# Robot hand on a collaborative arm

## Who needs it, and why
- University robotics labs that study grasping. They want a six-axis collaborative arm that carries a right hand with three fingers and a thumb, and they want to program and repair it themselves.
- We build 40 sets a year.

## What it must do
- Arm: 850 mm reach to the last wrist joint, 5 kg payload including the hand.
- Hold a 2.6 kg object with the arm stretched out level.
- Hand: 16 joints. Each finger spreads, bends at the knuckle and curls independently. The thumb has four movements of its own.
- Open or close the hand fully within 1 s.
- Turn every arm joint at 150°/s or faster, and the base and wrists at least 300° either way.
- Report every hand joint's angle and the force behind each driven movement.
- If power fails at rest, hold the load. The hand may sink 30 mm at most.

## Limits
- Mass: 24 kg without the control box.
- Hand body behind the palm: within 145 x 145 mm, free cable excluded.
- Arm: IP54. Hand: dry indoor use.
- The hand comes off, and is adjusted, with hand tools.

## What it fits
- Counter: four M8 bolts on a 132 mm circle, two 8 mm dowels on a 120 mm circle.
- Arm tool face: ISO 9409-1-50-4-M6.
- Arm supply from its control box: 48 V, 12 A, two-wire serial bus.
- Hand supply: separate 48 V, 2.5 A, and Ethernet.
- Average draw of arm and hand: 320 W.

## Cost and making
- Build cost under €30,000 a set.
- We are a small robot builder with a machine shop. All tooling together may cost €20,000, and two technicians do the assembly.

## Design

**106 N m at the shoulder**

The payload decides the arm. Of its 5 kg the object takes 2.6, so the hand may weigh 2.4 kg. I take links of 425 and 392 mm. The worst case is arm and hand stretched out level. The tool face is then 0.90 m from the shoulder and the object 1.13 m. The object gives 2.6 × 9.81 × 1.13 = 29 N m, the hand about 23, and the links (estimated at 8.4, 2.3, 1.2, 1.2 and 0.2 kg) about 54. That makes 106 N m, and slightly more with the wrist tilted. At wrist 1, object, hand and wrist together give up to about 13.5 N m, also with the wrist tilted.

One joint size for all six axes would simplify the shop's work. But the bought parts of a large joint weigh about 2.1 kg against 0.6 kg for a small one. Three large wrists would add over 4 kg at about 0.82 m, or some 35 N m at the shoulder. I therefore use two sizes with one layout, three of each.

Each joint has a frameless motor, a hollow 101:1 strain wave reducer with its own crossed-roller bearing, a brake, two encoders and a driver board. The large motor gives 1.5 N m, which is 152 N m through the ratio before losses. I rate the joint at 110 N m and 150 peak. The small joint is rated at 14 N m, the reducer's limit, and 28 peak. At 180°/s the motor turns at 0.5 × 101 × 60 = 3,030 rpm. One large joint at rated torque and full speed takes 480 W of the supply's 576, so the controller has to share power among the joints.

For the brake, a friction disc on every rotor would need a strong solenoid. Instead a small spring-driven pin falls between the six arms of a steel star. The star is clamped by a wave spring and slips before the reducer is hurt. With 420 N on two faces at 13.8 mm radius and oiled friction of 0.1, the large one holds 0.1 × 420 × 2 × 0.0138 × 101 = 117 N m. The small one holds 16. The pin may need 60° of rotor to catch, which is 0.6° at the joint. Shoulder, elbow and wrist 1 together let the object sink about 22 mm. An oiled star then slips on while it stops the fall: with 108 N m on the shoulder by 0.6 × 108 / (117 − 108) = 7.2°, or some 140 mm at the object, leaving out the reducer's friction. Wrist 1's, with 13.5 N m on it, slips by 0.6 × 13.5 / (16 − 13.5) = 3.2°, or some 18 mm more.

The upper arm is an 85 mm tube with a 2.5 mm wall. Stress is low, about 12 MPa at 150 N m, so stiffness sets the section: under 106 N m the tube's bending lowers the object by less than 0.8 mm.

**Where thirteen motors go**

Sixteen joints could mean sixteen motors. A fingertip can follow its middle joint through a crossed pair of cords, which leaves three motors for each finger and four for the thumb.

Motors in the fingers would avoid long transmissions. A suitable 3 W gearmotor is 16 mm across and 46 mm long, though, and a first phalanx is about 20 mm wide at most and 45 mm long between its joints. Thirteen motors also weigh 0.74 kg. Moved from the hand's forearm to the knuckles, 168 mm further out, they add 1.2 N m to a wrist that already carries 13.5 of its 14. So the motors stay behind the palm and pull braided polyethylene tendons, two to each driven joint.

Thirteen tendon lanes 11 mm apart on one plate need 143 mm before any cover, which leaves no room for walls within 145. I split them over two aluminium grids, seven and six, whose motors pass each other in alternate rows. The forearm is then 120 x 109 mm.

The spool radius is a trade between force and speed. At 3.6 mm, 0.4 N m gives 111 N of pull. The spool turns at 370°/s, and the flexor's mean arm at the knuckle is 9.6 mm, so the knuckle moves at 370 × 3.6 / 9.6 = 139°/s. Its 105° take 0.76 s. A 2.7 mm spool would pull harder but need just over 1 s.

At peak torque the tendon pulls 167 N. On a bare 3 mm motor shaft, 9.7 mm from the gearhead's nose, that bends the shaft at over 600 MPa. Each spool therefore runs in two ball bearings, one in the grid and one in a small bridge, and the motor only turns it.

The back grid's tendons turn about 125° to enter the palm. Sliding at a friction of 0.1 would leave 80% of their pull. A bronze roller for each passes on about 93%.

If the object hangs at the far ends of the three first phalanges, each knuckle needs 25.5 / 3 × 0.045 = 0.38 N m. The rated motor gives 0.4 × 7 / 3.6 = 0.78 before tendon friction, and about 0.55 after it. Rubber on the fingers and palm provides the grip. A load cell on each tendon pair and a Hall sensor at each joint give the feedback.

**What €20,000 of tooling allows**

The joint housings and elbow bend are sand cast in A356 and then machined. Die casting would spend the tooling money on one shape, and solid blocks would mostly become chips. The arm tubes are stock aluminium, finished on the lathe.

Phalanges, their lids, the two covers of the hand's forearm and the joint caps are twelve different shapes. At even €5,000 a mould they would cost €60,000, so I print them in resin and ream the phalanges' pin holes. Bronze bushes take the wear. The palm holds many pressed ceramic eyelets and a bush, so I mill it from acetal, which needs press fits because glue doesn't hold on it. The rubber pads are pressed in simple moulds. Knuckles, thumb hub and output flanges are 7075; spools are brass. Flat rings and gaskets are laser cut.

**Two paths for the wires**

The arm's own four wires run through the hollow joints from board to board and simply twist. The hand needs up to 120 W and Ethernet, while the tool socket gives only 24 V at 0.6 A. Its 6 mm loom would crowd the 10 mm bore of a wrist, so it runs outside, held on every moving link, with 360 to 630 mm of free length at each joint. A rubber grip and a clip take its pull at the hand.

**Building and opening it**

Each joint is built on the bench: rotor, end plate and brake from the cap side, reducer and output flange from the other. The arm then goes together from the foot outward, with a bead of silicone sealant laid under each flange of the upper tube before it is screwed down, and the caps close last. In the hand, base plate and board come first, then the grids, the guide plate with its rollers, and the finished palm. After threading, each upper spool is turned until its tendons pull 30 N, and one screw locks it. The fans sit on the grids, so their leads don't tie the covers; the back cover stays threaded on the hand's loom.

An adapter takes the standard tool face. Four M4 screws, reached outside the flange, hold the hand to it.

**The check**

- Reach 850 mm: met, 912 mm to wrist 3's axis.
- Payload 5 kg: not shown. Static torque with the object in the palm leaves little in hand: about 108 of 110 N m at the shoulder with the wrist tilted, and 13.5 of 14 at wrist 1. The masses are estimates, so links and hand have to be weighed and both sums repeated, and starting and stopping worked out against the joints' peaks. Any excess must be taken out of the links or the hand.
- Object 2.6 kg: to be tested.
- Sixteen joints and independent movements: met, with 13 motors.
- Closing in 1 s: met on calculated speed, 0.76 s for the knuckles and about 0.8 s for the thumb's end joint, whose motor also has to follow the thumb's middle joint.
- Arm speed: met, 180°/s, one large joint at full power at a time.
- Turning range: met for the joints, 360° either way; at wrists 1 and 2 only in poses where the hand passes clear of the forearm.
- Angle and force feedback: met, 16 Hall sensors and 13 load cells.
- Power failure: missed for the object, because the hand's motors have no brakes and may let go of it. Those that close the grip need small spring-applied brakes; their room has to be worked out, the current that holds them open found within the hand's 120 W, and their mass saved elsewhere in the hand. The arm sinks 22 mm by geometry; the pin's falling time is to be tested. An oiled large brake has less than a tenth in reserve, and its slip misses the 30 mm; so does that of wrist 1's small one, on top of the 22. Both sizes need a stronger spring on faces that are always greased, and a star with more arms, worked out so that it still slips before the reducer is hurt.
- Mass 24 kg: met, 20.8 kg. Any growth of the hand would come off the object, which has to stay at 2.6 kg, so the hand must keep within its 2.4.
- Hand body: met, 128 x 110 mm over clip and grommet.
- IP54: to be tested. Gaskets and greased rings close the caps and the turning seams. The upper tube's flanges meet the housings metal to metal, which alone could let water creep in, so the bead of sealant under each runs inside its ring of screws.
- Hand tools: met for adjustment; access to the M4 screws is to be tested.
- Counter, tool face and supplies: met; the hand's loom ends without plugs, which the lab adds.
- 320 W average: to be tested.
- Build cost and tooling: not costed. Sand casting, printing, stock tube and the repeated joint layout serve them, but both totals have to be worked out from suppliers' prices before release.
- Two technicians for 40 sets a year: not shown; the assembly of a first set has to be timed.

The loom is the other weak spot. Near the ends of the wrists' travel it bends tightly, and work that stays there will shorten its life. Before release its tightest bend has to be compared with the cable's limit, and the loops lengthened if it is too tight.

Still missing from the model:
- The grip's brakes and the stronger arm brakes. It can't be released until both are in and tested.
- The sealant under the upper tube's flanges, whose step has to be added to the assembly.

design.py (build123d, millimetres) builds the pieces and their assembly, and ends with product, the parts list, where each made piece names the folder of its shop programs. Part 1 of 5:

FILE: design.py
"""A tendon-driven hand (three fingers and a thumb, 16 joints, 13 motors) on a six-axis collaborative arm (850 mm, 5 kg)."""

from collections import defaultdict, namedtuple
from functools import cache
from math import acos, asin, copysign, cos, degrees, exp, hypot, radians, sin, sqrt, tan

from build123d import *


# ---------------------------------------------------------------- Pose
BASE_ANGLE, SHOULDER_ANGLE, ELBOW_ANGLE = -54, 168, -43
WRIST_ANGLES = 179, 218, 4
FINGER_POSES = {"first": (4, 32, 28), "middle": (0, 30, 30), "ring": (-3, 30, 30)}  # spread, knuckle, middle and end joint
THUMB_POSE = -35, 14, 3, 14  # roll, lift, middle joint, end joint

# ---------------------------------------------------------------- Fits and fasteners
LEAD = 0.5  # lead-in chamfer
EDGE = 0.3  # lead-in on small pieces
SLIP = 0.02  # off the radius of a pilot
TIGHT = 0.01  # onto the radius of a pressed shaft
ACETAL_TIGHT = 0.025  # onto the radius of what is pressed into the palm
FLOAT = 0.01  # onto the radius of a seat in which a bearing's outer ring slides
KNURL, KNURL_LEN = 0.045, 3.5  # onto the radius at one end of a pin that sits in a printed piece
PIN_HEAD_R, PIN_HEAD_T = 2.5, 0.5  # a hinge pin's head, and the washer at its other end
BOND = 0.05  # glue line
PLAY = 0.2  # beside a printed face
BOARD_T, THIN_BOARD_T = 1.6, 1.0
PEG, PEG_BACK = 3, 4.6  # of a Micro-Fit socket, behind its mouth
PITCH = {1.6: 0.35, 2: 0.4, 2.5: 0.45, 3: 0.5, 4: 0.7, 6: 1, 8: 1, 12: 1}  # M8 and M12 are the sockets' fine threads
CLEARANCE = {1.6: 1.8, 2: 2.4, 2.5: 2.9, 3: 3.4, 4: 4.5, 6: 6.6, 8: 8.5}
CAP_HEAD = {1.6: 3, 2: 3.8, 2.5: 4.5, 3: 5.5, 4: 7}  # ISO 4762
BUTTON_HEAD = {2.5: 4.7, 3: 5.7}  # ISO 7380
PILOT, INSERT_R, INSERT_LEN = 1.6, 2, 4  # for a tapping screw of 2, and an M3 insert
SUNK_HEAD = 2.24  # ISO 10642, in diameters
SUNK = 0.2  # a countersunk head lies so far under a round face

# ---------------------------------------------------------------- Arm
SHOULDER_HEIGHT, UPPER_ARM, FOREARM, WRIST_OFFSET, TOOL_OFFSET = 89.15, 425, 392.25, 109.15, 82.3
GEAR_RATIO = 101
BLEND = 5  # between a housing's barrel and its port
COLLAR_TOP = 1.5  # a collar reaches so far into the next housing
COUPLING_SCREWS = OUTPUT_SCREWS = 8
OUTPUT_PIN, TOOL_PIN, PIN_SHANK_OVER = (3, 8, 4), (6, 10, 4.5), 0.02  # diamond pins: diameter, length, length of the head; their s6 shanks
FLAT_RING_T, RING_SQUEEZE = 2, 0.3
GASKET_T, GASKET_ROOM, CAP_WALL, CAP_LIP, CAP_LAND = 1, 0.7, 2, 2, 1
CAP_SCREW_ANGLES = 44, 180, 316  # from the port
PLATE_SCREW_ANGLES, PILLAR_ANGLES, BRAKE_ANGLE = (45, 180, 315), (90, 220, 270), 135
STAR_ARMS, WAVE_WASHER_T, ENCODER_GAP, OUTPUT_ENCODER_T, AIR_GAP = 6, 1.5, 2, 2, 0.5
CLIP_T, CLIP_GROOVE_W, CLIP_DEPTH, CLIP_WALL = 1, 1.1, 0.45, 2  # the ring that bears the brake's spring


class Large:
    """Base, shoulder and elbow joint. Z runs from the housing's mouth to the cap; the side port points along X."""

    name = "Large"
    radius, port_r = 58, 57
    centre, gap = 63, 9.85  # the axes cross so far from the mouth and from the port's shoulder; the seam between two housings
    rim, slant = 107, 14  # the cap's seat, on the axis
    top, crown_r, crown_edge = 126, 52.5, 4
    cap_circle, cap_screw, cap_screw_len = 54.3, 3, 8
    ring_grip = 0.9  # off the radius of the seam's rubber rings
    collar_r, spigot_r, spigot_play, recess_r, pocket_r = 54, 48.5, 0.05, 42.5, 42
    screw, coupling_len, output_len, gear_len = 4, 12, 16, 35
    web_z, output_z, race_z, hat_z, gear_z = -2, 5, 13, 37, 40
    gear_r, spline_r, teeth_r, cam_z = 55, 42.5, 31.5, (10, 19, 28)  # size 25 strain wave unit
    gear_circle, gear_screws, output_circle = 51, 12, 38.5
    bearing, journal_r, bearing_r, bearing_w, seal_r, seal_w, preload = "6805", 12.5, 18.5, 7, 16, 4, 160
    wall_z, rear_z, ledge_z, pilot_z, plate_z, room_r = 52, 78, 81, 79, 88, 51
    stator_r, rotor_r, stack_z, winding = 42.5, 29, (56.5, 74.5), 3.5
    shaft_r, cam_seat_r, hollow_r, tube_r, tube_wall = 14.25, 12, 10, 9, 1.5
    nose_r, nose_seal_r = 11, 14  # the shaft's end and its seal in the output flange
    plate_circle, plate_len, pillar_circle, pillar_len = 47, 12, 42, 15
    star_r, star_t, spring_t, spring_newtons, clip_land, solenoid = 25, 3, 2, 420, 1.5, (22, 14, 10)
    board_r, way_x, way_w, notch_x = 47, 46, 20, 35
    sockets = -26, 14, 22  # mouths on the board: x for the bus along the axis; x and y for the other bus and the motor
    motor_lead, brake_lead, motor_gauge, motor_amps = 60, 14, 18, 9
    rated, peak = 110, 150  # N m at the joint


class Small:
    """The three wrist joints, laid out as the large ones."""

    name = "Small"
    radius, port_r = 38.5, 37.5
    centre, gap = 43.5, 7.65
    rim, slant = 70, 18
    top, crown_r, crown_edge = 97, 36, 6
    cap_circle, cap_screw, cap_screw_len = 35.1, 2.5, 8
    ring_grip = 0.7
    collar_r, spigot_r, spigot_play, recess_r, pocket_r = 34.5, 30.5, 0.04, 25.5, 28
    screw, coupling_len, output_len, gear_len = 3, 10, 10, 25
    web_z, output_z, race_z, hat_z, gear_z = -1, 4, 10, 25.5, 28
    gear_r, spline_r, teeth_r, cam_z = 35, 25, 18, (8, 14, 20)  # size 14 strain wave unit
    gear_circle, gear_screws, output_circle = 32, 8, 22
    bearing, journal_r, bearing_r, bearing_w, seal_r, seal_w, preload = "6803", 8.5, 13, 5, 11.5, 3, 55
    wall_z, rear_z, ledge_z, pilot_z, plate_z, room_r = 37, 55.5, 58, 56.5, 63, 32
    stator_r, rotor_r, stack_z, winding = 25, 14.5, (41, 52.5), 3
    shaft_r, cam_seat_r, hollow_r, tube_r, tube_wall = 9.75, 8, 6.5, 6, 1
    nose_r, nose_seal_r = 7.5, 10.5
    plate_circle, plate_len, pillar_circle, pillar_len = 28.6, 10, 26.5, 12
    star_r, star_t, spring_t, spring_newtons, clip_land, solenoid = 15, 2, 1.5, 85, 1, (14, 10, 8)
    board_r, way_x, way_w, notch_x = 30, 28, 16, 20
    sockets = -16, 7.5, 16
    motor_lead, brake_lead, motor_gauge, motor_amps = 39, 13, 22, 2
    rated, peak = 14, 28  # rated: what the reducer bears without end


FOOT_R, FOOT_RIM, FOOT_CIRCLE, FOOT_BOLT, FOOT_SEAT = 74.5, 9, 66, 8, 7  # four M8 on a circle of 132, two dowels of 8
FOOT_POCKET_W, FOOT_FLOOR, FOOT_BOLT_ANGLE = 17, 3, 20
BASE_SOCKET_ANGLE, BASE_SOCKET_R, BASE_SOCKET_Z, BASE_SOCKET_W = 155, 60, 8.2, 22
PIGTAIL = 40, 3.5, 10, 30  # the socket's lead: length and radius; its body: radius and length
TUBE_PORT, TUBE_PILOT_R, TUBE_PILOT = 66, 44, 3  # the port face that takes the upper tube
UPPER_R, UPPER_BORE_R, UPPER_FLANGE_R, UPPER_FLANGE_T, UPPER_FLARE = 42.5, 40, 56.5, 5, 3
UPPER_CIRCLE, UPPER_SCREWS = 50.5, 12
UPPER_NECK, UPPER_SEAT, UPPER_SEAT_R, UPPER_THROAT_R, UPPER_LOCK_ANGLES = 9, 24, 40.2, 35, (-35, 35)  # the flanges' spigots
UPPER_LEN = UPPER_ARM - 2 * TUBE_PORT
FORE_R, FORE_BORE_R, FORE_SEAT_R, FORE_SEAT, FORE_SCREW_Z = 37.5, 34.5, 35, 18, 8
BEND_END, BEND_END_R, BEND_BORE_R, BEND_WALL, BEND_FULLNESS = 60, 38, 29.5, 5, 2.3
FORE_Z = WRIST_OFFSET - (2 * Small.centre + Small.gap) - (Large.centre + Large.gap)  # the forearm's axis, from the elbow's mouth
FORE_START = BEND_END + FLAT_RING_T
FORE_LEN = FOREARM - FORE_START - Small.centre - Small.gap
TOOL_Z = Small.centre - TOOL_OFFSET  # the tool face, from wrist 3's mouth
TOOL_R, TOOL_FACE_R, TOOL_STEP = 37.5, 31.5, 6.5
TOOL_CIRCLE, TOOL_SCREW, TOOL_RECESS_R, TOOL_RECESS, TOOL_DOWEL = 25, 6, 15.75, 6, 6  # ISO 9409-1-50-4-M6
TOOL_ROOM_R, TOOL_BOARD_Z, TOOL_WELL_R, TOOL_WELL, TOOL_BOARD_CIRCLE = 29, -24, 21, 4, 24.5
TOOL_SOCKET_Z, TOOL_SOCKET_R, TOOL_BUS_Y, TOOL_SPACER = -16, 36, -14.3, 2
CABLE_CLIP, CABLE_CLIP_LIFT = (14, 14), 4.5  # the adhesive foot of a cable clip, and its eye over the housing
CABLE_CLIPS = {"wrist 3": (110, 48, -10), "wrist 2": (-90, 43.5, 45), "base": (92, 74, 110)}  # angle from the port, height and slant on the housing's back
STRAP_W, STRAP_T, UPPER_STRAP_Z, FORE_STRAP_Z, LOOM_D = 10, 1, 179, 195, 6

# ---------------------------------------------------------------- Hand's forearm: Z from the tool face, Y to the back of the hand, X to the thumb
HULL_W, HULL_D, HULL_H, HULL_CORNER, HULL_EDGE, HULL_WALL = 120, 109, 153, 23, 15, 2.5
BACK_EAVE, FRONT_EAVE, SIDE_EAVE = 111, 122.5, 111
BACK_SLOPE, FRONT_SLOPE, SIDE_SLOPE = 39.5, 46, 45
NECK_W, NECK_EDGE = 63, 5
COVER_Z, COVER_SPLIT, COVER_SCREW_XY, COVER_SCREW_Z = 14, -16, (43, 35), 117
LAP_SPOTS, LAP_SEAT, LAP_T, LAP_R, LAP_LEAD = ((0, 29), (0, 89), (-7, 34)), 1.2, 5, 4, 1.2  # side screws, from the covers' seam
VENT_R, VENT_X, VENT_Z, SIDE_VENT, VENT_PITCH, VENT_HOLE = 17.5, 17, 45, (6, 51), 2.7, 1.8
FAN, FAN_T, FAN_HOLES, FAN_SEAT, FAN_Z, FAN_PLATE_W, FAN_PLATE_T = 30, 10, 24, 7, 54, 34, 3
INLET_Z, INLET_R = 22.5, 5
LOOM_CLIP_Z, LOOM_CLIP_W, LOOM_CLIP_T = 5, 8, 1
ADAPTER_R, ADAPTER_BORE_R, ADAPTER_T, ADAPTER_PILOT, ADAPTER_SCREW_XY, ADAPTER_DOWEL_XY = 50.5, 8, 6, 4, (12, 43), (0, -43)
BASE_T, BRIDGE_Z, BRIDGE, BRIDGE_SCREW_XY, BASE_WINDOW, BASE_CORNER = 16, 10, (92, 52), (42, 22), (74, 42), 5.5
BRIDGE_RELIEF, BRIDGE_LAND = 2, 3  # the room under the board, and how far its four lands reach in from their screws
GRID_W, GRID_T, GRID_Y, GRID_TOP, GRID_FOOT_X, GRID_HEAD_X, ARCH = 88, 6, 38, 104, 22, 37, (10, 9.5)  # GRID_Y: its outer face
LANE, ROW, FIRST_ROW = 11, 20, 28  # each spool's tendons rise in a lane of their own
MOTOR_R, MOTOR_LEN, MOTOR_NOSE, MOTOR_SHAFT_R, MOTOR_FLAT, MOTOR_SCREW_X, MOTOR_TAB_X = 8, 46, 1.5, 1.5, 1, 6.5, 7
MODULE_BOARD, MODULE_CORNER, MODULE_BOARD_GAP, MOTOR_TAB_HOLE, MOTOR_THREAD = (21, 22), 2.5, 2, 1.1, 4.8
SPOOL_R, SPOOL_PITCH_R, SPOOL_GAP, SPOOL_LOWER, SPOOL_UPPER, SPOOL_FOOT, SPOOL_HUB = 4.3, 3.6, 0.4, 3.2, 3, -4, 5
SPOOL_TAPER, EXTENSOR_PITCH_R, CAM_THROW, CAM_ANGLE = 8, 2.55, 0.35, 45
SPOOL_BEARING, STEM_BEARING = (2.5, 4.5, 3), (2, 4.5, 2.5)  # MR95 and 618/4: radii and width
COCK_R, COCK_LIP, COCK_POST_R, COCK_POST_Y, COCK_PILOT = 5.8, 0.9, 3.25, -8.5, 1  # the bridge over a spool
EYELET_R, EYELET_BORE_R, EYELET_FLANGE, EYELET_LIP = 1.5, 0.75, (1.9, 1), 1.1
GROOVE_W, DIGIT_GROOVE_W, TENDON_D = 1.1, 1.4, 0.6
TENDON_LEVELS = 2.3, 5.2  # above the grid
CELL, CELL_Y, CELL_SCREW_Y, CELL_LEAD_Y, CELL_EYE_X = (9, 7, 7), 12, 13.3, 10, 2.2
GUIDE_T, GUIDE_INSET, GUIDE_HOLE, TRUNK_XY = 6, 6, 1.6, (46, -18)
FAIRLEAD, FAIRLEAD_LEN, FAIRLEAD_ANGLE, FLEET = 3, 16, 30, 4  # pins line up each tendon that rises further than FLEET beside its roller
CHEEK_X, CHEEK_T, CHEEK_TONGUE, CHEEK_FOOT, CHEEK_SCREW_Y = 22, 6, (-6, 8, 10), (-30, -10), (-26, -14)
ROLLER_R, ROLLER_PITCH_R, ROLLER_GROOVE, ROLLER_AXLE, AXLE_LEN, ROLLER_YZ = 7.8, 7, 0.8, 6, 55, (14.5, -21)  # in the palm's frame
ROLLER_PITCH, ROLLER_SPACERS = 2, (2, 14)

# ---------------------------------------------------------------- Palm and digits: Z toward the tips, Y to the back
PALM_ROOT, PALM_LEAN = (0, -16, 150), 40
PALM_W, PALM_ROOT_R, PALM_BACK, PALM_FRONT, PALM_EDGE, PALM_WALL = 68, 14, 12, -11.5, 4.5, 1.7
KNUCKLE_EDGE = 1.5  # round the knuckles' wall
HEEL_BLEND, HOLLOW_Z = 8, 26  # the heel's round meets the back so, and runs out into the hollow of the hand there
# The two edges as (x, z): the ball of the thumb and the heel of the hand swell out, and both draw in to the knuckles
THUMB_EDGE, RING_EDGE = ((34, 9), (39, 32), (36.5, 52), (33.5, 68)), ((-34, 9), (-37, 34), (-35.5, 54), (-33.5, 72))
KNUCKLES = {"first": (22, 95), "middle": (0, 99), "ring": (-22, 95)}
KNUCKLE_FREE, KNUCKLE_STEP, LUG_W, LUG_Y, LUG_BAR, KNUCKLE_SCREW_XZ = 12, (7.5, 11.5), 9.5, 8, (77, 85), (8, 81)
TONGUE_W, TONGUE_T, TONGUE_TIP, TONGUE_CORNER, LUG_REACH, LUG_CORNER, LUG_EDGE = 18.5, 1.6, 6, 6, 29, 2.5, 0.6  # the lips over the knuckles
CORNER, DEEP_CORNER = 2.2, 3.2  # in the palm's pockets
PALM_ROOM_X, PALM_ROOM_Z, PALM_FLOORS = (20.3, 28.2, 29.5), (-6, 12, 48.5, 75), (-5, -9.8, -18.5)  # floors of the room, the flexors' trough and the pulley's pit
ROOT_ROWS, LOW_BAND, ROLL_GUIDE = (7.5, 5), (-13, 2.4), (12, -4)  # LOW_BAND: where the first of the front grid's finger tendons enters
ROOT_WALL, ROOT_WINDOW, ROOT_WINDOW_XY = 5.2, (21, 7.5), (-4.5, -4.3)  # the window is for the thumb's tendons and the trunk of wires
PALM_EYELET, PALM_EYELET_LEN, PALM_WIRE_EYE = (1, 0.65, (1.45, 0.8), 0.7), 2.2, (2.8, 1.3)  # radius, bore, flange and lip
PALM_BOARD, PALM_BOARD_YZ, PALM_BOARD_SCREW, PALM_BOSS_R = (56, 34), (8, 45), (25.5, -4), 2.6
# The clear plate on the back of the hand: half its outline as (x, z, corner), its thickness at the crown, and its screws
WINDOW = (21, 17, -8), (30.5, 24, -12), (30.5, 41, -5), (34.5, 45, -4), (34.5, 51, -4), (30.5, 55, -5), (30.5, 76.5, -3), (11.5, 76.5, -4), (7.5, 80.5, -4)
WINDOW_T, WINDOW_CROWN_R, WINDOW_EDGE, WINDOW_SEAT, WINDOW_SCREW_XZ = 3.4, 420, 1, 1.6, (31, 48)
WINDOW_RELIEF = 0.8  # under the plate, for the board's sockets
# The flesh under the knuckles and along the heel of the hand, as (x, z, corner)
GRIP = (-32, 27, -6), (-17, 31, -6), (-13, 63, -10), (9, 63, -12), (28.5, 82.5, -5.2), (10, 82.5, -6), (6, 86, -6), (-6, 86, -6), (-10, 82.5, -6), (-29, 82.5, -6)
GRIP_T, GRIP_EDGE, GRIP_SUNK = 6, 5, 0.5
GRIP_PEG, GRIP_PEGS = (3, 3.8), ((-26.5, 34), (-26.5, 50), (-27.5, 66), (-15, 78), (15, 78))  # its pegs are squeezed into holes of the palm
KNUCKLE_R, KNUCKLE_W, KNUCKLE_TOP, KNUCKLE_ROUND, KNUCKLE_BORE, KNUCKLE_PIN = 7, 13, 5.5, 2, 4, 2.5
KNUCKLE_SLOT, KNUCKLE_SLOT_Z, KNUCKLE_EYELET, WIRE_WAY, WIRE_WAY_XYZ = 4, -0.4, 2.5, 2.5, (2.3, 2.9, 1.7)
POST_R, TRUNNION_R, BUSH_R = 3.5, 2.5, 3.3
BOSS_R, BOSS_WAY, BOSS_WRAP, BOSS_FLOORS = 4, 3, 112, (3.3, -2.9)
SADDLE_W, SADDLE_T, SADDLE_R, SADDLE_TIP, SADDLE_BAR = 6, 2.5, 5.5, 1.2, (77.5, 84)
SPREAD_KNOT_X, ANCHOR, SMALL_ANCHOR, ANCHOR_SLOT = 4.6, (2, 10), (1.5, 4), 1.6  # tendons are tied round steel pins of these sizes
FLEXOR_PIN_YZ, EXTENSOR_PIN_YZ = (-6, 10.2), (5.4, 10.2)
SPREAD_EYE, FLEXOR_EYE, EXTENSOR_EYE, WIRE_EYE, EYE = (BOSS_R + TENDON_D / 2, 4), (0, -8), (0, 6.15), (2.4, 1.8), 1.2  # where tendons and wires pass
MAGNET_R, MAGNET_BORE_R, MAGNET_T, HALL, HALL_R, HALL_SUNK = 4, 2.5, 1, (3, 1.2, 2.4), 4.5, 1.4  # HALL_R: from its joint's axis
DIGIT_PIN, WIRE_SLOT, WIRE_HUB_R, GROOVE_X, LEAD_WAY = 3, 2.6, 3.2, 3.2, 2
PIN_BUSH_R, PIN_BUSH_PLAY, ROOT_BUSH_LEN = 2, 0.025, 3  # the plain bearings in which the digits' pins run
KNUCKLE_RANGE, OVERRUN, STOP_DOG, STOP_DOG_R, HEEL_Y = (-15, 90), 2, 25, 4.3, (3.8, 6.6)  # the stops meet OVERRUN degrees past a range's end
THUMB_ROOT, THUMB_SET, THUMB_ROLL, THUMB_LIFT = (23, -8.5, 29), 45, 60, 70
THUMB_BALL_R, THUMB_SOCKET_R, HUB_BALL_R, HUB_W, HUB_SLOT, LIFT_PIN_LEN = 13, 14, 11, 14, 8, 24
THENAR, THENAR_RIM, THENAR_FOOT, THENAR_EDGE = ((19.5, -6.5), (22.5, -26), (0, -48)), 2.5, -3.5, 5  # the ball of the thumb, as radii along its root's axis
HUB_EYELET, HUB_EYELET_LEN = (3.95, 3, (4.8, 1.2), 1.7), 2  # radius, bore, flange and lip
HUB_R, HUB_BORE_R, HUB_FLOOR, HUB_SHOULDER, HUB_END, DOG, DOG_LEN = 5, 3.25, -9.5, -14, -34, 2, 0.9
HUB_MOUTH_R, HUB_LIP = 3.9, 2  # the bore flares to the slot's floor, round the lip on which the lift tendons turn
KEEPER, KEEPER_GAP, LIFT_KEEPER_ANGLE, CURL_KEEPER_ANGLE = (2, 5), 0.8, 30, 15  # steel pins hold the thumb's passing tendons close to its hinges
LIFT_WEB = (2.5, 12), (2.5, 1), (7.8, 0), (9.5, 8)  # backs the keeper beside the lift pin, as x and z
LIFT_RELIEF = (9.7, 8), (11, 12)  # a bevel, as x and z, keeps the lifted thumb off the rim of its socket
THUMB_BUSH_R, THUMB_BUSH_LEN, ROLL_PULLEY_R, ROLL_PULLEY_W, LIFT_PULLEY_R, LIFT_PULLEY_Y = 6.5, 11.3, 8, 8.5, 8, -2.5
ROLL_MAGNET_BORE_R, ROLL_MAGNET_T, END_PLAY = 6, 1.5, 0.15  # END_PLAY: at each end of the thumb's bush


class Finger:
    """Rows are z, width, front, back; the side outline is y, z."""

    name = "Finger"
    first, second, tip = 45, 25, 32.9
    width, tongue, middle_r, end_r = 18, 10, 8.05, 7.05
    curl_range, end_range = (0, 90), (0, 90)
    drive_r, end_drive_r, window, window_x = 7, 5.8, 3.6, 2  # tendon radii; half the middle link's passage, and where it begins
    rows = (-9, 15, -10, 10), (0, 20, -10.5, 10), (13, 19.6, -10.5, 9.4), (27, 18.6, -11, 9.2), (40, 16.6, -11, 9.6), (54, 16, -12, 12)
    side = (8.2, 0), (8.05, 45), (-5, 45), (-6, 38), (-10, 29), (-9.3, 23), (-9, 13), (-8.2, 0)
    middle_rows = (1, 16, -5, 7.6), (6, 16.4, -6.4, 7.9), (12.5, 17, -9.2, 7.5), (19, 16.4, -5.8, 7), (24, 16, -4.5, 6.6)
    tip_size = 16.5, 14
    first_pad, second_pad = (-7.4, 14, 32), (-6.2, 9.2, 16.2)  # the rubber's back face and its ends
    board, board_z, board_x, screw_z = (19, 10), 23, 5, 27.5
    sensor_leads = 16, 16, 55


class Thumb:
    name = "Thumb"
    first, second, tip = 38, 32, 36.5
    width, tongue, middle_r, end_r = 22, 12, 10.9, 9
    curl_range, end_range = (-40, 40), (-15, 90)
    drive_r, end_drive_r, window, window_x = 9.8, 7.5, 5.4, 0.6
    rows = (4, 22.6, -11.3, 11.3), (15, 21, -10.2, 10.2), (27, 21.2, -11, 11), (38, 21.8, -13, 13), (50, 21.8, -14, 14)
    side = (12, 0), (12, 20), (10.9, 28), (10.9, 38), (-10.9, 38), (-10.9, 28), (-12, 20), (-12, 0)
    middle_rows = (1, 20, -9, 9), (8, 20, -9.6, 9.6), (16, 19.4, -9.4, 8.8), (24, 19.6, -7.6, 8.2), (31, 20, -6, 8.4)
    tip_size = 20, 17
    board, board_z, board_x, screw_z = (12, 13), 19.5, 5.5, 19.5
    sensor_leads = 17, 17, 57


# ================================================================ Shared features
ON_PLANE = (Align.CENTER, Align.CENTER, Align.MIN)
UNDER_PLANE = (Align.CENTER, Align.CENTER, Align.MAX)
OVER = Rot(180, 0, 0)  # turns a piece over
ALONG_X, AGAINST_X, ALONG_Y, AGAINST_Y = Rot(0, 90, 0), Rot(0, -90, 0), Rot(-90, 0, 0), Rot(90, 0, 0)  # where a piece's Z points
DRILL_POINT = 0.3  # in diameters

# A hole goes down from its place. finish: "tap" or "ream", to the length given; sink: the countersink's diameter.
Drilling = namedtuple("Drilling", "at d depth finish size length sink", defaults=(None, 0, 0, 0))
Notch = namedtuple("Notch", "at size corner")


def plain(places, d, depth):
    return [Drilling(at, d, depth) for at in places]


def passing(places, screw, depth):
    return plain(places, CLEARANCE[screw], depth + 0.5)


def sunk(places, screw, depth, below=0.0):
    return [Drilling(at, CLEARANCE[screw], depth + 0.5, sink=SUNK_HEAD * screw + 2 * below) for at in places]


def tapped(places, screw, length):
    return [Drilling(at, round(screw - PITCH[screw], 2), length + 2 * PITCH[screw], "tap", screw, length) for at in places]


def reamed(places, d, length):
    return [Drilling(at, round(d - (0.2 if d < 13 else 0.5), 1), length + 0.6, "ream", d, length) for at in places]


def outline(points, plane=Plane.XY):
    """A closed sketch through (u, v) points. A third number chamfers that corner; a negative one rounds it."""
    with BuildSketch(plane) as sketch:
        with BuildLine():
            Polyline([p[:2] for p in points], close=True)
        make_face()
        for u, v, size in (p for p in points if len(p) > 2):
            corner = sketch.vertices().sort_by_distance((u, v, 0))[0]
            if size > 0:
                chamfer(corner, size)
            else:
                fillet(corner, -size)
    return sketch.sketch


def rounded_plan(size, corner, at=(0, 0)):
    with BuildSketch() as plan:
        with Locations(at):
            RectangleRounded(*size, corner)
    return plan.sketch


def notch_plan(notch):
    return notch.at * rounded_plan(notch.size, notch.corner)


def section(points):
    """The half section of a round piece, as (radius, z) points."""
    return outline(points, Plane.XZ)


def ring_section(inner, outer, low, high, edge=0.0):
    corners = (inner, low), (outer, low), (outer, high), (inner, high)
    return [(*corner, edge) if edge and corner[0] else corner for corner in corners]


@cache
def hole_shape(d, depth, finish, size, length, sink):
    mouth = (size or d) / 2
    points = [(0, 1), (sink / 2 + 1, 1), (mouth, mouth - sink / 2)] if sink else [(0, 0), (mouth, 0)]
    if finish:
        points += [(mouth, -length), (d / 2, -length)]
    with BuildPart() as hole:
        revolve(section([*points, (d / 2, -depth), (0, -depth - DRILL_POINT * d)]), Axis.Z)
    return hole.part.solid()


def drill(holes):
    """Cuts the holes in the piece that is being built."""
    add([hole.at * hole_shape(*hole[1:]) for hole in holes], mode=Mode.SUBTRACT)


def block(x, y, z, mode=Mode.ADD):
    """A box between the limits given, in the piece that is being built."""
    with Locations((sum(x) / 2, sum(y) / 2, sum(z) / 2)):
        Box(abs(x[1] - x[0]), abs(y[1] - y[0]), abs(z[1] - z[0]), mode=mode)


def rods(places, radius, low, high, mode=Mode.ADD):
    """A cylinder along the Z of each place, in the piece that is being built."""
    with Locations([at * Pos(0, 0, low) for at in places]):
        Cylinder(radius, high - low, align=ON_PLANE, mode=mode)


def evenly(count, start=0.0):
    return [start + 360 * k / count for k in range(count)]


def circle_of(radius, z, angles, turn=Location()):
    return [Rot(0, 0, angle) * Pos(radius, 0, z) * turn for angle in angles]


def corners_of(xy, z, turn=Location()):
    return [Pos(i * xy[0], j * xy[1], z) * turn for j in (1, -1) for i in (1, -1)]


def lowered(places, by):
    return [at * Pos(0, 0, -by) for at in places]


def within(frame, places):
    return [frame * at for at in places]


@cache
def make_ring(inner, outer, height, edge=0.0):
    """Bearing rings, seals, washers, ring magnets and, without a bore, pins."""
    with BuildPart() as ring:
        revolve(section(ring_section(inner, outer, 0, height, edge)), Axis.Z)
    return ring.part


def make_dowel(d, length):
    return make_ring(0, d / 2, length, d / 10)


@cache
def make_diamond_pin(d, length, head):
    """Its round shank is pressed in. Its head is relieved along X, so that it clocks a piece that a spigot centres"""
    land = d / 6
    with BuildPart() as pin:
        add(make_dowel(d + PIN_SHANK_OVER, length))
        with BuildSketch() as relief:
            Circle(d)
            with BuildSketch(mode=Mode.SUBTRACT):
                Circle(d / 2 - FLOAT)
                Polygon((land, d / 2), (-land, d / 2), (-2 * land, 0), (-land, -d / 2), (land, -d / 2), (2 * land, 0), mode=Mode.INTERSECT)
        extrude(relief.sketch, head, mode=Mode.SUBTRACT)
    return pin.part


@cache
def make_hinge_pin(d, length):
    """Its flat head shows on the joint."""
    with BuildPart() as pin:
        add(make_ring(0, d / 2 - TIGHT, length, d / 10))
        with BuildSketch(Plane.XY.offset(length - KNURL_LEN)):
            Polygon(*[(Rot(0, 0, angle) * Pos(d / 2 + KNURL * (-1) ** k, 0)).position for k, angle in enumerate(evenly(32))], align=None)
        extrude(amount=KNURL_LEN - d / 10)
        rods([Location()], PIN_HEAD_R, length - PIN_HEAD_T, length)
    return pin.part


@cache
def make_screw(standard, d, length):
    """A screw; the origin is where it bears on the work."""
    r, tip = d / 2, [(d / 2, -length, d / 9)]
    if standard == "ISO4762":
        top, key, head = d, 0.8 * d, [(r, 0), (CAP_HEAD[d] / 2, 0), (CAP_HEAD[d] / 2, d, d / 10)]
    elif standard == "ISO7380":
        rim = BUTTON_HEAD[d] / 2
        top, key, head = 0.55 * d, 0.62 * d, [(r, 0), (rim, 0), (rim, 0.1 * d), (0.8 * rim, 0.35 * d), (0.45 * rim, 0.55 * d)]
    elif standard == "TAPPING":
        top, key, head = 0.83 * d, 0.6 * d, [(r, 0), (0.95 * d, 0), (0.95 * d, 0.83 * d, 0.3 * d)]
        tip = [(0.2, -length), (r, 0.8 * d - length)]
    elif standard == "ISO10642":
        top, key, head = 0, 0.65 * d, [(r, r - SUNK_HEAD * r), (SUNK_HEAD * r, 0)]
    else:
        top, key, head = 0, 0.45 * d, [(r, 0)]
    if standard == "ISO4028":
        tip = [(DOG / 2, -length), (DOG / 2, DOG_LEN - length), (r, DOG_LEN - length)]
    with BuildPart() as screw:
        revolve(section([(0, -length), *tip, *head, (0, top)]), Axis.Z)
        with BuildSketch(Plane.XY.offset(top)):
            RegularPolygon(key / 2, 6, major_radius=False)
        extrude(amount=-0.45 * d, mode=Mode.SUBTRACT)
    return screw.part


# ================================================================ Arm joints, in two sizes
def port_frame(s):
    """Where the mouth of the next housing lies, in this one's frame."""
    return Pos(s.centre + s.gap, 0, s.centre) * ALONG_X


def tube_frame():
    return Pos(TUBE_PORT, 0, Large.centre) * ALONG_X


def rim_plane(s, above=0.0):
    return Plane(Pos(0, 0, s.rim) * Rot(0, -s.slant, 0)).offset(above)


def collar_profile(s, floor_r):
    """The collar that takes a joint's output flange, from its shoulder over the top to the floor of its bore."""
    return [(s.collar_r, -s.gap), (s.collar_r, COLLAR_TOP, EDGE), (s.spigot_r, COLLAR_TOP, EDGE), (s.spigot_r, -s.gap), (floor_r, -s.gap)]


def coupling_places(s, radius):
    return circle_of(radius, -SUNK_HEAD * s.screw / 2 - 0.1, evenly(COUPLING_SCREWS, 180 / COUPLING_SCREWS), ALONG_X)


def collar_holes(s, frame=Location()):
    return sunk(within(frame, coupling_places(s, s.collar_r)), s.screw, s.collar_r - s.spigot_r, SUNK)


def spigot_holes(s):
    return tapped(coupling_places(s, s.spigot_r), s.screw, s.spigot_r - s.recess_r + 1.5)


def gear_places(s, z):
    return circle_of(s.gear_circle, z, evenly(s.gear_screws, 180 / s.gear_screws), OVER)


def output_places(s, z):
    return circle_of(s.output_circle, z, evenly(OUTPUT_SCREWS), OVER)


def output_dowel_place(s, z):
    return circle_of(s.output_circle, z, [180 / OUTPUT_SCREWS], OVER)


def cap_screw_places(s, above):
    """Upright places round the slanted rim."""
    return [Pos(0, 0, at.position.X * tan(radians(s.slant))) * at for at in circle_of(s.cap_circle, s.rim + above, CAP_SCREW_ANGLES)]


CAP_SEAT, CAP_SPOT, CAP_SPOT_R = 3, -0.8, 2  # the screw head's seat and the housing's spot face, from the rim


def upper_screw_places(z):
    return circle_of(UPPER_CIRCLE, z, evenly(UPPER_SCREWS, 180 / UPPER_SCREWS))


@cache
def housing_skin(s):
    """Barrel and port with their blend, longer than the housing at all three ends."""
    spare = 20
    with BuildPart() as skin:
        rods([Rot(0, 0, 180)], s.radius, -spare, s.top + spare)
        rods([Pos(0, 0, s.centre) * ALONG_X], s.port_r, 0, s.centre + spare)
        fillet([e for e in skin.edges() if e.geom_type not in (GeomType.LINE, GeomType.CIRCLE)], BLEND)
    return skin.part


def housing_bore(s):
    """Seats of reducer, shaft seal, front bearing, stator and end plate, from the mouth up."""
    winding_r, seat_r, seat_z = s.stator_r - 1, s.bearing_r + FLOAT, s.wall_z - s.bearing_w
    return [(0, 0), (s.gear_r + LEAD, 0), (s.gear_r, LEAD), (s.gear_r, s.gear_z), (s.seal_r, s.gear_z, LEAD), (s.seal_r, seat_z),
            (seat_r, seat_z), (seat_r, s.wall_z, LEAD), (winding_r, s.wall_z), (winding_r, s.stack_z[0]),
            (s.stator_r, s.stack_z[0]), (s.stator_r, s.ledge_z, LEAD), (s.room_r, s.ledge_z), (s.room_r, s.top), (0, s.top)]


@cache
def port_pocket(s, reach):
    """The cored room in the port, which stops at the barrel's wall"""
    with BuildPart() as pocket:
        rods([Pos(0, 0, s.centre) * ALONG_X], s.pocket_r, 0, reach)
        rods([Rot(0, 0, 180)], s.radius - 1, 0, s.top, Mode.SUBTRACT)
        fillet([e for e in pocket.edges() if e.geom_type not in (GeomType.LINE, GeomType.CIRCLE)], 3)
    return pocket.part


def cable_way(s):
    """Ends of the slot that leads the wires from the port to the room under the cap."""
    return s.centre + s.way_w / 4, s.centre + s.pocket_r - s.way_w / 2 - 1


def housing_holes(s, collar):
    holes = tapped(gear_places(s, s.gear_z), s.screw, s.race_z + s.gear_len - s.gear_z + 1.5)
    holes += tapped(circle_of(s.plate_circle, s.ledge_z, PLATE_SCREW_ANGLES), s.cap_screw, 6.5)
    holes += tapped(cap_screw_places(s, CAP_SPOT), s.cap_screw, 5.5)
    if collar:
        return holes + collar_holes(s, port_frame(s))
    return holes + tapped(within(tube_frame(), upper_screw_places(0)), s.screw, 8.5)


def housing(s, collar):
    with BuildPart() as part:
        add(housing_skin(s))
        split(bisect_by=Plane.XY)
        split(bisect_by=rim_plane(s), keep=Keep.BOTTOM)
        split(bisect_by=Plane.YZ.offset(s.centre if collar else TUBE_PORT), keep=Keep.BOTTOM)
        if collar:
            revolve(port_frame(s) * section(collar_profile(s, 0)[:-1]), Axis((0, 0, s.centre), (1, 0, 0)))
        else:
            chamfer(part.faces().sort_by(Axis.X)[-1].edges(), EDGE)
            rods([tube_frame()], TUBE_PILOT_R, -TUBE_PILOT - 1, 0, Mode.SUBTRACT)
        add(port_pocket(s, 2 * s.centre), mode=Mode.SUBTRACT)
        revolve(section(housing_bore(s)), Axis.Z, mode=Mode.SUBTRACT)
        low, high = cable_way(s)
        with BuildSketch(Plane.YZ.offset(s.way_x)):
            SlotCenterPoint((0, (low + high) / 2), (0, high), s.way_w)
        extrude(amount=s.radius - s.way_x + 3, mode=Mode.SUBTRACT)
        rods(cap_screw_places(s, CAP_SPOT), CAP_SPOT_R, 0, 3, Mode.SUBTRACT)
        drill(housing_holes(s, collar))
    return part.part


@cache
def make_base_housing():
    return housing(Large, collar=True)


@cache
def make_arm_housing():
    return housing(Large, collar=False)


@cache
def make_wrist_housing():
    return housing(Small, collar=True)


def rim_oval(s, radius, above):
    """Where an upright cylinder meets the slanted rim."""
    plane = rim_plane(s, above)
    with BuildSketch(Plane((0, 0, s.rim + above / cos(radians(s.slant))), plane.x_dir, plane.z_dir)) as oval:
        Ellipse(radius / cos(radians(s.slant)), radius)
    return oval.sketch


def cap_dome(s, inset, above):
    with BuildPart() as dome:
        with BuildSketch(Plane.XY.offset(s.top - inset), mode=Mode.PRIVATE) as crown:
            Circle(s.crown_r - inset)
        loft([rim_oval(s, s.radius - 0.5 - inset, above), crown.sketch])
        fillet(dome.faces().sort_by(Axis.Z)[-1].edges(), s.crown_edge - inset)
    return dome.part


@cache
def make_cap(s):
    """The blue lid: a lip that lands on the slanted rim outside the gasket, a tapering wall, a level crown and three notches for its screws."""
    notch_r, seats = BUTTON_HEAD[s.cap_screw] / 2 + 0.3, cap_screw_places(s, CAP_SEAT)
    with BuildPart() as room:
        add(cap_dome(s, CAP_WALL, -0.5))
        rods(seats, notch_r + 1, -10, s.top, Mode.SUBTRACT)
    with BuildPart() as cap:
        extrude(rim_oval(s, s.radius + 0.3, 0), CAP_LIP, dir=(0, 0, 1))
        add(cap_dome(s, 0, CAP_LIP / 2))
        extrude(rim_oval(s, s.radius - CAP_LAND, GASKET_ROOM), CAP_LIP, dir=(0, 0, -1), mode=Mode.SUBTRACT)
        add(room.part, mode=Mode.SUBTRACT)
        with BuildSketch(*[Plane(at) for at in seats]):
            SlotCenterPoint((notch_r, 0), (0, 0), 2 * notch_r)
        extrude(amount=s.top, mode=Mode.SUBTRACT)
        drill(passing(seats, s.cap_screw, 5))
    return cap.part


@cache
def make_gasket(s):
    """Closed-cell foam, drawn as cut; the cap squeezes it by 30%"""
    stretch, outer = 1 / cos(radians(s.slant)), s.radius - CAP_LAND - PLAY
    with BuildPart() as gasket:
        with BuildSketch():
            Ellipse(outer * stretch, outer)
            Ellipse(s.room_r * stretch, s.room_r, mode=Mode.SUBTRACT)
            with Locations([(at.position.X * stretch, at.position.Y) for at in cap_screw_places(s, 0)]):
                Circle(CLEARANCE[s.cap_screw] / 2, mode=Mode.SUBTRACT)
        extrude(amount=GASKET_T)
    return gasket.part


def slack_bore(s):
    """Ring and band grip the collar: their bore is drawn unstretched, their outside as it sits"""
    return s.collar_r - s.ring_grip


def make_flat_ring(s):
    """The greased black ring that wipes the housing's mouth."""
    return make_ring(slack_bore(s), s.radius - 0.5, FLAT_RING_T)


def make_band(s):
    """The pale band covers the coupling screws and presses the flat ring home."""
    return make_ring(slack_bore(s), s.port_r, s.gap - FLAT_RING_T + RING_SQUEEZE)


def nose_seal_z(s):
    """The seal that shuts the reducer's grease out of the hollow shaft lies just under the wave generator."""
    return s.cam_z[0] - LEAD - s.seal_w


def output_flange_section(s):
    low, spigot_r, pilot_r, pilot_z = 0.3 - s.gap, s.spigot_r - s.spigot_play, s.teeth_r - SLIP, s.output_z + 2
    boss_r, boss_z, floor_z = s.nose_seal_r + 2, nose_seal_z(s) + s.seal_w, nose_seal_z(s)
    return [(s.tube_r, s.web_z, EDGE), (s.recess_r, s.web_z), (s.recess_r, low, EDGE), (spigot_r, low, LEAD), (spigot_r, COLLAR_TOP),
            (s.collar_r - 0.5, COLLAR_TOP), (s.collar_r - 0.5, s.output_z, EDGE), (pilot_r, s.output_z), (pilot_r, pilot_z, LEAD), (boss_r, pilot_z),
            (boss_r, boss_z, EDGE), (s.nose_seal_r, boss_z, EDGE), (s.nose_seal_r, floor_z), (s.tube_r, floor_z)]


def output_flange_holes(s):
    web = s.output_z - s.web_z
    return passing(output_places(s, s.web_z), s.screw, web) + reamed(output_dowel_place(s, s.web_z), 3 - 2 * TIGHT, web + 0.5) + spigot_holes(s)


@cache
def make_output_flange(s):
    """Screwed to the circular spline; its spigot sits in the collar of the next piece"""
    with BuildPart() as flange:
        revolve(section(output_flange_section(s)), Axis.Z)
        drill(output_flange_holes(s))
    return flange.part


def board_z(s):
    return s.plate_z + s.pillar_len


def wire_tube_section(s):
    bore, seat_z, top = s.tube_r - s.tube_wall, nose_seal_z(s), board_z(s) - ENCODER_GAP
    return [(bore, s.web_z - 1.5, LEAD), (s.tube_r + 1, s.web_z - 1.5), (s.tube_r + 1, s.web_z), (s.tube_r + 2 * TIGHT, s.web_z),
            (s.tube_r + 2 * TIGHT, seat_z), (s.tube_r - BOND, seat_z + 1), (s.tube_r - BOND, top), (bore, top, EDGE)]


@cache
def make_wire_tube(s):
    """Guards the wires from the rotor and brings the output's angle up to the board"""
    with BuildPart() as tube:
        revolve(section(wire_tube_section(s)), Axis.Z)
    return tube.part


def star_z(s):
    return s.plate_z + 1


def shaft_top(s):
    """Just under the output's ring."""
    return board_z(s) - ENCODER_GAP - OUTPUT_ENCODER_T - 0.4


def encoder_hub_z(s):
    """From the brake's spring to the retaining ring."""
    return star_z(s) + s.star_t + s.spring_t, shaft_top(s) - s.clip_land - CLIP_T


def clip_groove(s):
    """Its root radius and ends."""
    top = shaft_top(s) - s.clip_land
    return s.cam_seat_r - CLIP_DEPTH, top - CLIP_GROOVE_W, top


def ground_seats(s):
    """Radius and ends of the nose seal's track, the wave generator's seat, the shaft seal's track (which the bearing slips over) and both bearings' seats."""
    journal_r, front_z = s.journal_r + TIGHT / 2, s.wall_z - s.bearing_w
    return [(s.nose_r, nose_seal_z(s) + LEAD, s.cam_z[0]), (s.cam_seat_r + TIGHT * s.cam_seat_r / 8, s.cam_z[0], s.cam_z[2]), (s.journal_r - BOND, s.cam_z[2], front_z),
            (journal_r, front_z, s.wall_z), (journal_r, s.rear_z, s.rear_z + s.bearing_w - EDGE)]


def rotor_shaft_section(s, stock=0.0):
    """stock: left on the seats for grinding."""
    (nose_r, nose_z, _), (cam_r, *_), (track_r, _, front_z), _, (journal_r, _, journal_top) = [(r + stock, *ends) for r, *ends in ground_seats(s)]
    stop_r, star_r, top = s.shaft_r + 1, s.cam_seat_r - BOND, shaft_top(s)
    return [(s.hollow_r, nose_z), (nose_r, nose_z, LEAD), (nose_r, s.cam_z[0]), (cam_r, s.cam_z[0], EDGE), (cam_r, s.cam_z[2]), (track_r, s.cam_z[2], 0.2),
            (track_r, front_z - 10 * stock), (journal_r, front_z), (journal_r, s.wall_z), (s.shaft_r, s.wall_z), (s.shaft_r, s.stack_z[0] - 2), (stop_r, s.stack_z[0] - 2),
            (stop_r, s.stack_z[0]), (s.shaft_r - SLIP, s.stack_z[0]), (s.shaft_r - SLIP, s.rear_z, EDGE), (journal_r, s.rear_z), (journal_r, journal_top, 0.2),
            (star_r, journal_top), (star_r, top, EDGE), (s.hollow_r, top)]


@cache
def make_rotor_shaft(s):
    """Carries wave generator, magnet rotor, brake and encoder ring"""
    with BuildPart() as shaft:
        revolve(section(rotor_shaft_section(s)), Axis.Z)
        root, low, high = clip_groove(s)
        revolve(section(ring_section(root, s.journal_r, low, high)), Axis.Z, mode=Mode.SUBTRACT)
    return shaft.part


def solenoid_frame(s):
    """The middle of the solenoid's foot; its pin points along -X."""
    return Rot(0, 0, BRAKE_ANGLE) * Pos(s.star_r + 1.5 + s.solenoid[0] / 2, 0, s.plate_z)


def solenoid_ears(s, z):
    return [Pos(0, side * (s.solenoid[1] / 2 + 2.5), z) for side in (1, -1)]


def end_plate_section(s):
    seat_z, pilot_r, rim_r = s.rear_z + s.bearing_w + WAVE_WASHER_T, s.stator_r - SLIP, s.room_r - 0.8
    seat_r, hub_r = s.bearing_r + FLOAT, s.bearing_r + 1.5
    return [(seat_r, s.rear_z, EDGE), (hub_r, s.rear_z), (hub_r, s.pilot_z), (pilot_r, s.pilot_z, LEAD), (pilot_r, s.ledge_z), (rim_r, s.ledge_z, LEAD),
            (rim_r, s.plate_z, EDGE), (s.seal_r, s.plate_z), (s.seal_r, seat_z), (seat_r, seat_z)]


def end_plate_holes(s):
    through = s.plate_z - s.pilot_z + 1
    return (passing(circle_of(s.plate_circle, s.plate_z, PLATE_SCREW_ANGLES), s.cap_screw, s.plate_z - s.ledge_z)
            + tapped(circle_of(s.pillar_circle, s.plate_z, PILLAR_ANGLES), s.cap_screw, through)
            + tapped(within(solenoid_frame(s), solenoid_ears(s, 0)), 2, through))


def lead_notch(s):
    """Where the motor's leads and the bus wires come up, on the port's side."""
    length = s.radius - s.notch_x
    return Notch(Pos(s.notch_x + length / 2, 0), (length, s.way_w), 4)


@cache
def make_end_plate(s):
    """Closes the motor and holds the rear bearing, the solenoid and the board's pillars"""
    with BuildPart() as plate:
        revolve(section(end_plate_section(s)), Axis.Z)
        extrude(notch_plan(lead_notch(s)), s.top, mode=Mode.SUBTRACT)
        drill(end_plate_holes(s))
    return plate.part


def brake_collar_section(s):
    low, foot_r, head_r = s.rear_z + s.bearing_w, s.journal_r + 1.2, s.seal_r - LEAD
    neck = low + WAVE_WASHER_T + EDGE
    return [(s.cam_seat_r, low), (foot_r, low), (foot_r, neck), (head_r, neck, EDGE), (head_r, star_z(s)), (s.cam_seat_r, star_z(s))]


@cache
def make_brake_collar(s):
    """Stands on the rear bearing's inner ring; the spring holds the star against its face"""
    with BuildPart() as collar:
        revolve(section(brake_collar_section(s)), Axis.Z)
    return collar.part


def make_brake_spring(s):
    """Between star and encoder hub; drawn as the room that its waves fill under load"""
    return make_ring(s.cam_seat_r + PLAY, s.seal_r - LEAD, s.spring_t)


def make_retaining_ring(s):
    """Wound into the shaft's groove over the encoder's hub; drawn as a plain ring"""
    return make_ring(clip_groove(s)[0], clip_groove(s)[0] + CLIP_WALL, CLIP_T)


@cache
def make_brake_star(s):
    """The solenoid's pin falls between its arms. At the joint it slips at 350 or 49 N m dry, which the reducer bears, and at 117 or 16 if oiled"""
    hub_r = s.cam_seat_r + 3.5
    with BuildPart() as star:
        with BuildSketch() as arms:
            with PolarLocations(s.star_r / 2, STAR_ARMS):
                Rectangle(s.star_r + 1, s.star_r / 5)
            Circle(s.star_r, mode=Mode.INTERSECT)
            Circle(hub_r)
            fillet([v for v in arms.vertices() if abs(hypot(v.X, v.Y) - hub_r) < 0.01], 1)
            Circle(s.cam_seat_r, mode=Mode.SUBTRACT)
        extrude(amount=s.star_t)
    return star.part


@cache
def make_driver_board(s):
    """Three-phase bridge, brake switch, both encoders' read heads and the bus"""
    with BuildPart() as board:
        with BuildSketch():
            Circle(s.board_r)
            Circle(s.tube_r - 0.5, mode=Mode.SUBTRACT)
            add(notch_plan(lead_notch(s)), mode=Mode.SUBTRACT)
            with Locations(circle_of(s.board_r, 0, [BRAKE_ANGLE])):
                Circle(4, mode=Mode.SUBTRACT)
            with Locations(circle_of(s.pillar_circle, 0, PILLAR_ANGLES)):
                Circle(s.cap_screw / 2 + 0.1, mode=Mode.SUBTRACT)
            axis_x, port_x, port_y = s.sockets
            with Locations((axis_x - PEG_BACK, 0), (port_x - PEG_BACK, port_y), (port_x - PEG_BACK, -port_y)):
                Circle(PEG / 2, mode=Mode.SUBTRACT)
        extrude(amount=BOARD_T)
    return board.part

# ---------------------------------------------------------------- Bought parts of a joint
@cache
def make_output_bearing(s):
    """Outer ring and crossed rollers; the inner race is on the circular spline."""
    middle, roller = (s.race_z + s.hat_z) / 2, s.screw - 1.7
    inner = s.spline_r + 0.03
    with BuildPart() as ring:
        revolve(section([(inner, s.race_z), (s.gear_r - SLIP, s.race_z, EDGE), (s.gear_r - SLIP, s.hat_z), (inner, s.hat_z),
                         (inner, middle + roller), (inner - roller, middle), (inner, middle - roller)]), Axis.Z)
        drill(passing(gear_places(s, s.race_z), s.screw, s.hat_z - s.race_z))
    return ring.part


def spline_holes(s):
    return tapped(output_places(s, s.output_z), s.screw, s.output_len - (s.output_z - s.web_z) + 1.5)


@cache
def make_circular_spline(s):
    middle, roller = (s.race_z + s.hat_z) / 2, s.screw - 1.7
    with BuildPart() as ring:
        revolve(section([(s.teeth_r, s.output_z, LEAD), (s.spline_r, s.output_z, EDGE), (s.spline_r, middle - roller), (s.spline_r - roller, middle),
                         (s.spline_r, middle + roller), (s.spline_r, s.hat_z - 0.5), (s.teeth_r + 1, s.hat_z - 0.5),
                         (s.teeth_r + 1, s.cam_z[1] + 2), (s.teeth_r, s.cam_z[1] + 2)]), Axis.Z)
        drill(spline_holes(s) + plain(output_dowel_place(s, s.output_z), 3, 4))
    return ring.part


@cache
def make_flexspline(s):
    """A thin hat; its brim is clamped between the bearing and the housing."""
    outer, inner = s.teeth_r - 0.1, s.teeth_r - 0.8
    with BuildPart() as hat:
        revolve(section([(inner, s.cam_z[0]), (outer, s.cam_z[0]), (outer, s.hat_z), (s.gear_r - SLIP, s.hat_z), (s.gear_r - SLIP, s.gear_z, LEAD),
                         (s.spline_r, s.gear_z), (s.spline_r, s.hat_z + 0.7), (inner, s.hat_z + 0.7)]), Axis.Z)
        drill(passing(gear_places(s, s.hat_z), s.screw, s.gear_z - s.hat_z))
    return hat.part


@cache
def make_wave_generator(s):
    low, high, hub = s.cam_z
    with BuildPart() as cam:
        revolve(section([(s.cam_seat_r, low), (s.teeth_r - 0.9, low, EDGE), (s.teeth_r - 0.9, high, EDGE), (s.cam_seat_r + 3, high),
                         (s.cam_seat_r + 3, hub), (s.cam_seat_r, hub, 0.15)]), Axis.Z)
    return cam.part


@cache
def make_stator(s):
    """A stack of laminations with twelve coils."""
    low, high = s.stack_z
    inner, outer = s.rotor_r + AIR_GAP, s.stator_r - SLIP
    with BuildPart() as stator:
        revolve(section(ring_section(inner, outer, low, high, EDGE)), Axis.Z)
        with BuildSketch(Plane.XY.offset(low - s.winding)):
            with PolarLocations((inner + outer) / 2 - 0.5, 12):
                RectangleRounded(outer - inner - 3, inner / 2.1, 1.5)
        extrude(amount=high - low + 2 * s.winding)
    return stator.part


def make_rotor(s):
    return make_ring(s.shaft_r, s.rotor_r, s.stack_z[1] - s.stack_z[0], EDGE)


@cache
def bearing_ring(bore_r, outer_r, width, outer):
    """One ring of a ball bearing; the balls are drawn as a ridge in the outer one."""
    seat_r, edge = outer_r if outer else bore_r, min(EDGE, width / 16)
    land, middle, ball = bore_r + 0.32 * (outer_r - bore_r) + 0.03 * outer, width / 2, width / 10
    with BuildPart() as ring:
        revolve(section([(seat_r, 0, edge), (land, 0), (land, middle - ball), (land - ball, middle), (land, middle + ball),
                         (land, width), (seat_r, width, edge)]), Axis.Z)
    return ring.part


def make_inner_ring(s):
    return bearing_ring(s.journal_r, s.bearing_r, s.bearing_w, outer=False)


def make_outer_ring(s):
    return bearing_ring(s.journal_r, s.bearing_r, s.bearing_w, outer=True)


def make_shaft_seal(s):
    return make_ring(s.journal_r - BOND, s.seal_r, s.seal_w, EDGE)


def make_nose_seal(s):
    return make_ring(s.nose_r, s.nose_seal_r, s.seal_w, EDGE)


def make_wave_washer(s):
    """Preloads the rotor's bearings; drawn as the room that its waves fill under load"""
    return make_ring(s.seal_r - 0.5, s.bearing_r - 0.4, WAVE_WASHER_T)


@cache
def make_rotor_encoder(s):
    """A cup whose magnetised rim lies level with the output's ring."""
    low, high = encoder_hub_z(s)
    height, hub = board_z(s) - ENCODER_GAP - low, high - low
    bore, inner, outer = s.cam_seat_r, s.tube_r + 5, s.tube_r + 8.5
    with BuildPart() as cup:
        revolve(section([(bore, 0), (outer, 0), (outer, height), (inner, height), (inner, hub), (bore, hub)]), Axis.Z)
    return cup.part


def make_output_encoder(s):
    return make_ring(s.tube_r, s.tube_r + 4, OUTPUT_ENCODER_T, EDGE)


def brake_pin_place(s):
    return Pos(-s.solenoid[0] / 2 - 1, 0, star_z(s) - s.plate_z + s.star_t / 2) * ALONG_X


@cache
def make_solenoid(s):
    length, width, height = s.solenoid
    with BuildPart() as frame:
        Box(length, width, height, align=ON_PLANE)
        fillet(frame.edges().filter_by(Axis.X).group_by(Axis.Z)[-1], 1.5)
        Box(6, width + 10, 1, align=ON_PLANE)
        rods([brake_pin_place(s)], 1.53, 0, length - 2, Mode.SUBTRACT)
        drill(passing(solenoid_ears(s, 1), 2, 1))
    return frame.part


def make_brake_pin(s):
    return make_ring(0, 1.5, s.solenoid[0] - 2, EDGE)


PILLAR_STUD = 5


@cache
def make_pillar(s):
    with BuildPart() as pillar:
        with BuildSketch():
            RegularPolygon(s.cap_screw - 0.25, 6, major_radius=False)
        extrude(amount=s.pillar_len)
        Cylinder(s.cap_screw / 2, PILLAR_STUD, align=UNDER_PLANE)
        drill(tapped([Pos(0, 0, s.pillar_len)], s.cap_screw, 6))
    return pillar.part


SOCKET_THREAD = 6


@cache
def make_socket(d):
    """A round panel socket, M8 or M12 (IEC 61076-2)."""
    with BuildPart() as socket:
        with BuildSketch():
            RegularPolygon(d / 2 + 1, 6, major_radius=False, rotation=30)
        extrude(amount=3)
        rods([Location()], d / 2, -SOCKET_THREAD, d)
        rods([Location()], d / 2 - 1, 4, d, Mode.SUBTRACT)
        rods(circle_of(d / 5, 4, evenly(4 if d > 8 else 8)), d / 24, 0, d / 3)
    return socket.part


@cache
def make_base_socket():
    """An M12 power socket (IEC 61076-2-111) on a short lead with a gland: it lies clear of the foot, where its plug has room"""
    length, cable_r, body_r, body_len = PIGTAIL
    gland_len, rise = 14, body_r + LEAD - BASE_SOCKET_Z
    with BuildPart() as socket:
        with BuildSketch():
            RegularPolygon(7, 6, major_radius=False, rotation=30)
        extrude(amount=3)
        rods([Location()], 6, -SOCKET_THREAD, gland_len)
        with BuildLine(Plane.XZ) as lead:
            bend = TangentArc((0, gland_len), (-rise / 2, gland_len + length / 2), tangent=(0, 1))
            TangentArc(bend @ 1, (-rise, gland_len + length), tangent=bend % 1)
        with BuildSketch(Plane.XY.offset(gland_len)):
            Circle(cable_r)
        sweep(path=lead.line)
        with Locations((-rise, 0, gland_len + length)):
            add(make_ring(0, body_r, body_len, 2))
            add(Pos(0, 0, body_len) * make_socket(12))
    return socket.part


# ================================================================ Foot, tubes, elbow bend and tool flange
FOOT_Z = Large.centre - SHOULDER_HEIGHT  # the table, from the base joint's mouth
FOOT_BOLTS = circle_of(FOOT_CIRCLE, FOOT_Z + FOOT_SEAT, evenly(4, FOOT_BOLT_ANGLE))
BASE_SOCKET = Rot(0, 0, BASE_SOCKET_ANGLE) * Pos(BASE_SOCKET_R, 0, FOOT_Z + BASE_SOCKET_Z) * ALONG_X
FOOT_SECTION = [(0, FOOT_Z), (FOOT_R, FOOT_Z, LEAD), (FOOT_R, FOOT_Z + FOOT_RIM), (Large.radius + 7, -Large.gap - 1.5), (Large.radius, -Large.gap),
                *collar_profile(Large, Large.pocket_r), (Large.pocket_r, FOOT_Z + FOOT_FLOOR), (0, FOOT_Z + FOOT_FLOOR)]
FOOT_HOLES = (passing(FOOT_BOLTS, FOOT_BOLT, FOOT_SEAT) + reamed(circle_of(FOOT_CIRCLE - 6, FOOT_Z, evenly(2, FOOT_BOLT_ANGLE + 45), OVER), 8, 8)
              + collar_holes(Large) + [Drilling(BASE_SOCKET, 11, BASE_SOCKET_R - Large.pocket_r + 1, "tap", 12, SOCKET_THREAD + 3)])


def foot_notch(angle, radius, width, corner):
    length = FOOT_R - radius + corner + 1
    return Notch(circle_of(radius + length / 2, 0, [angle])[0], (length, width), corner)


def bolt_notches():
    return [foot_notch(angle, FOOT_CIRCLE - FOOT_POCKET_W / 2 + 1, FOOT_POCKET_W, 7.5) for angle in evenly(4, FOOT_BOLT_ANGLE)]


def socket_notch():
    return foot_notch(BASE_SOCKET_ANGLE, BASE_SOCKET_R, BASE_SOCKET_W + 6, 6)


@cache
def make_foot():
    with BuildPart() as foot:
        revolve(section(FOOT_SECTION), Axis.Z)
        for notch in bolt_notches():
            extrude(notch_plan(notch), FOOT_Z + FOOT_SEAT, mode=Mode.SUBTRACT)
        extrude(notch_plan(socket_notch()), FOOT_Z, mode=Mode.SUBTRACT)
        drill(FOOT_HOLES)
    return foot.part


def fore_screw_places(radius, z):
    """Two screws, opposite each other, lock each bonded end."""
    return circle_of(radius, z, evenly(2), ALONG_X)


def upper_lock_places(radius):
    return circle_of(radius, UPPER_NECK + UPPER_SEAT / 2, UPPER_LOCK_ANGLES, ALONG_X)


UPPER_ENDS = Location(), Pos(0, 0, UPPER_LEN) * OVER
UPPER_END = [(UPPER_BORE_R, UPPER_NECK + UPPER_SEAT + LEAD), (UPPER_SEAT_R, UPPER_NECK + UPPER_SEAT + LEAD), (UPPER_SEAT_R, UPPER_NECK, LEAD), (UPPER_R, UPPER_NECK)]
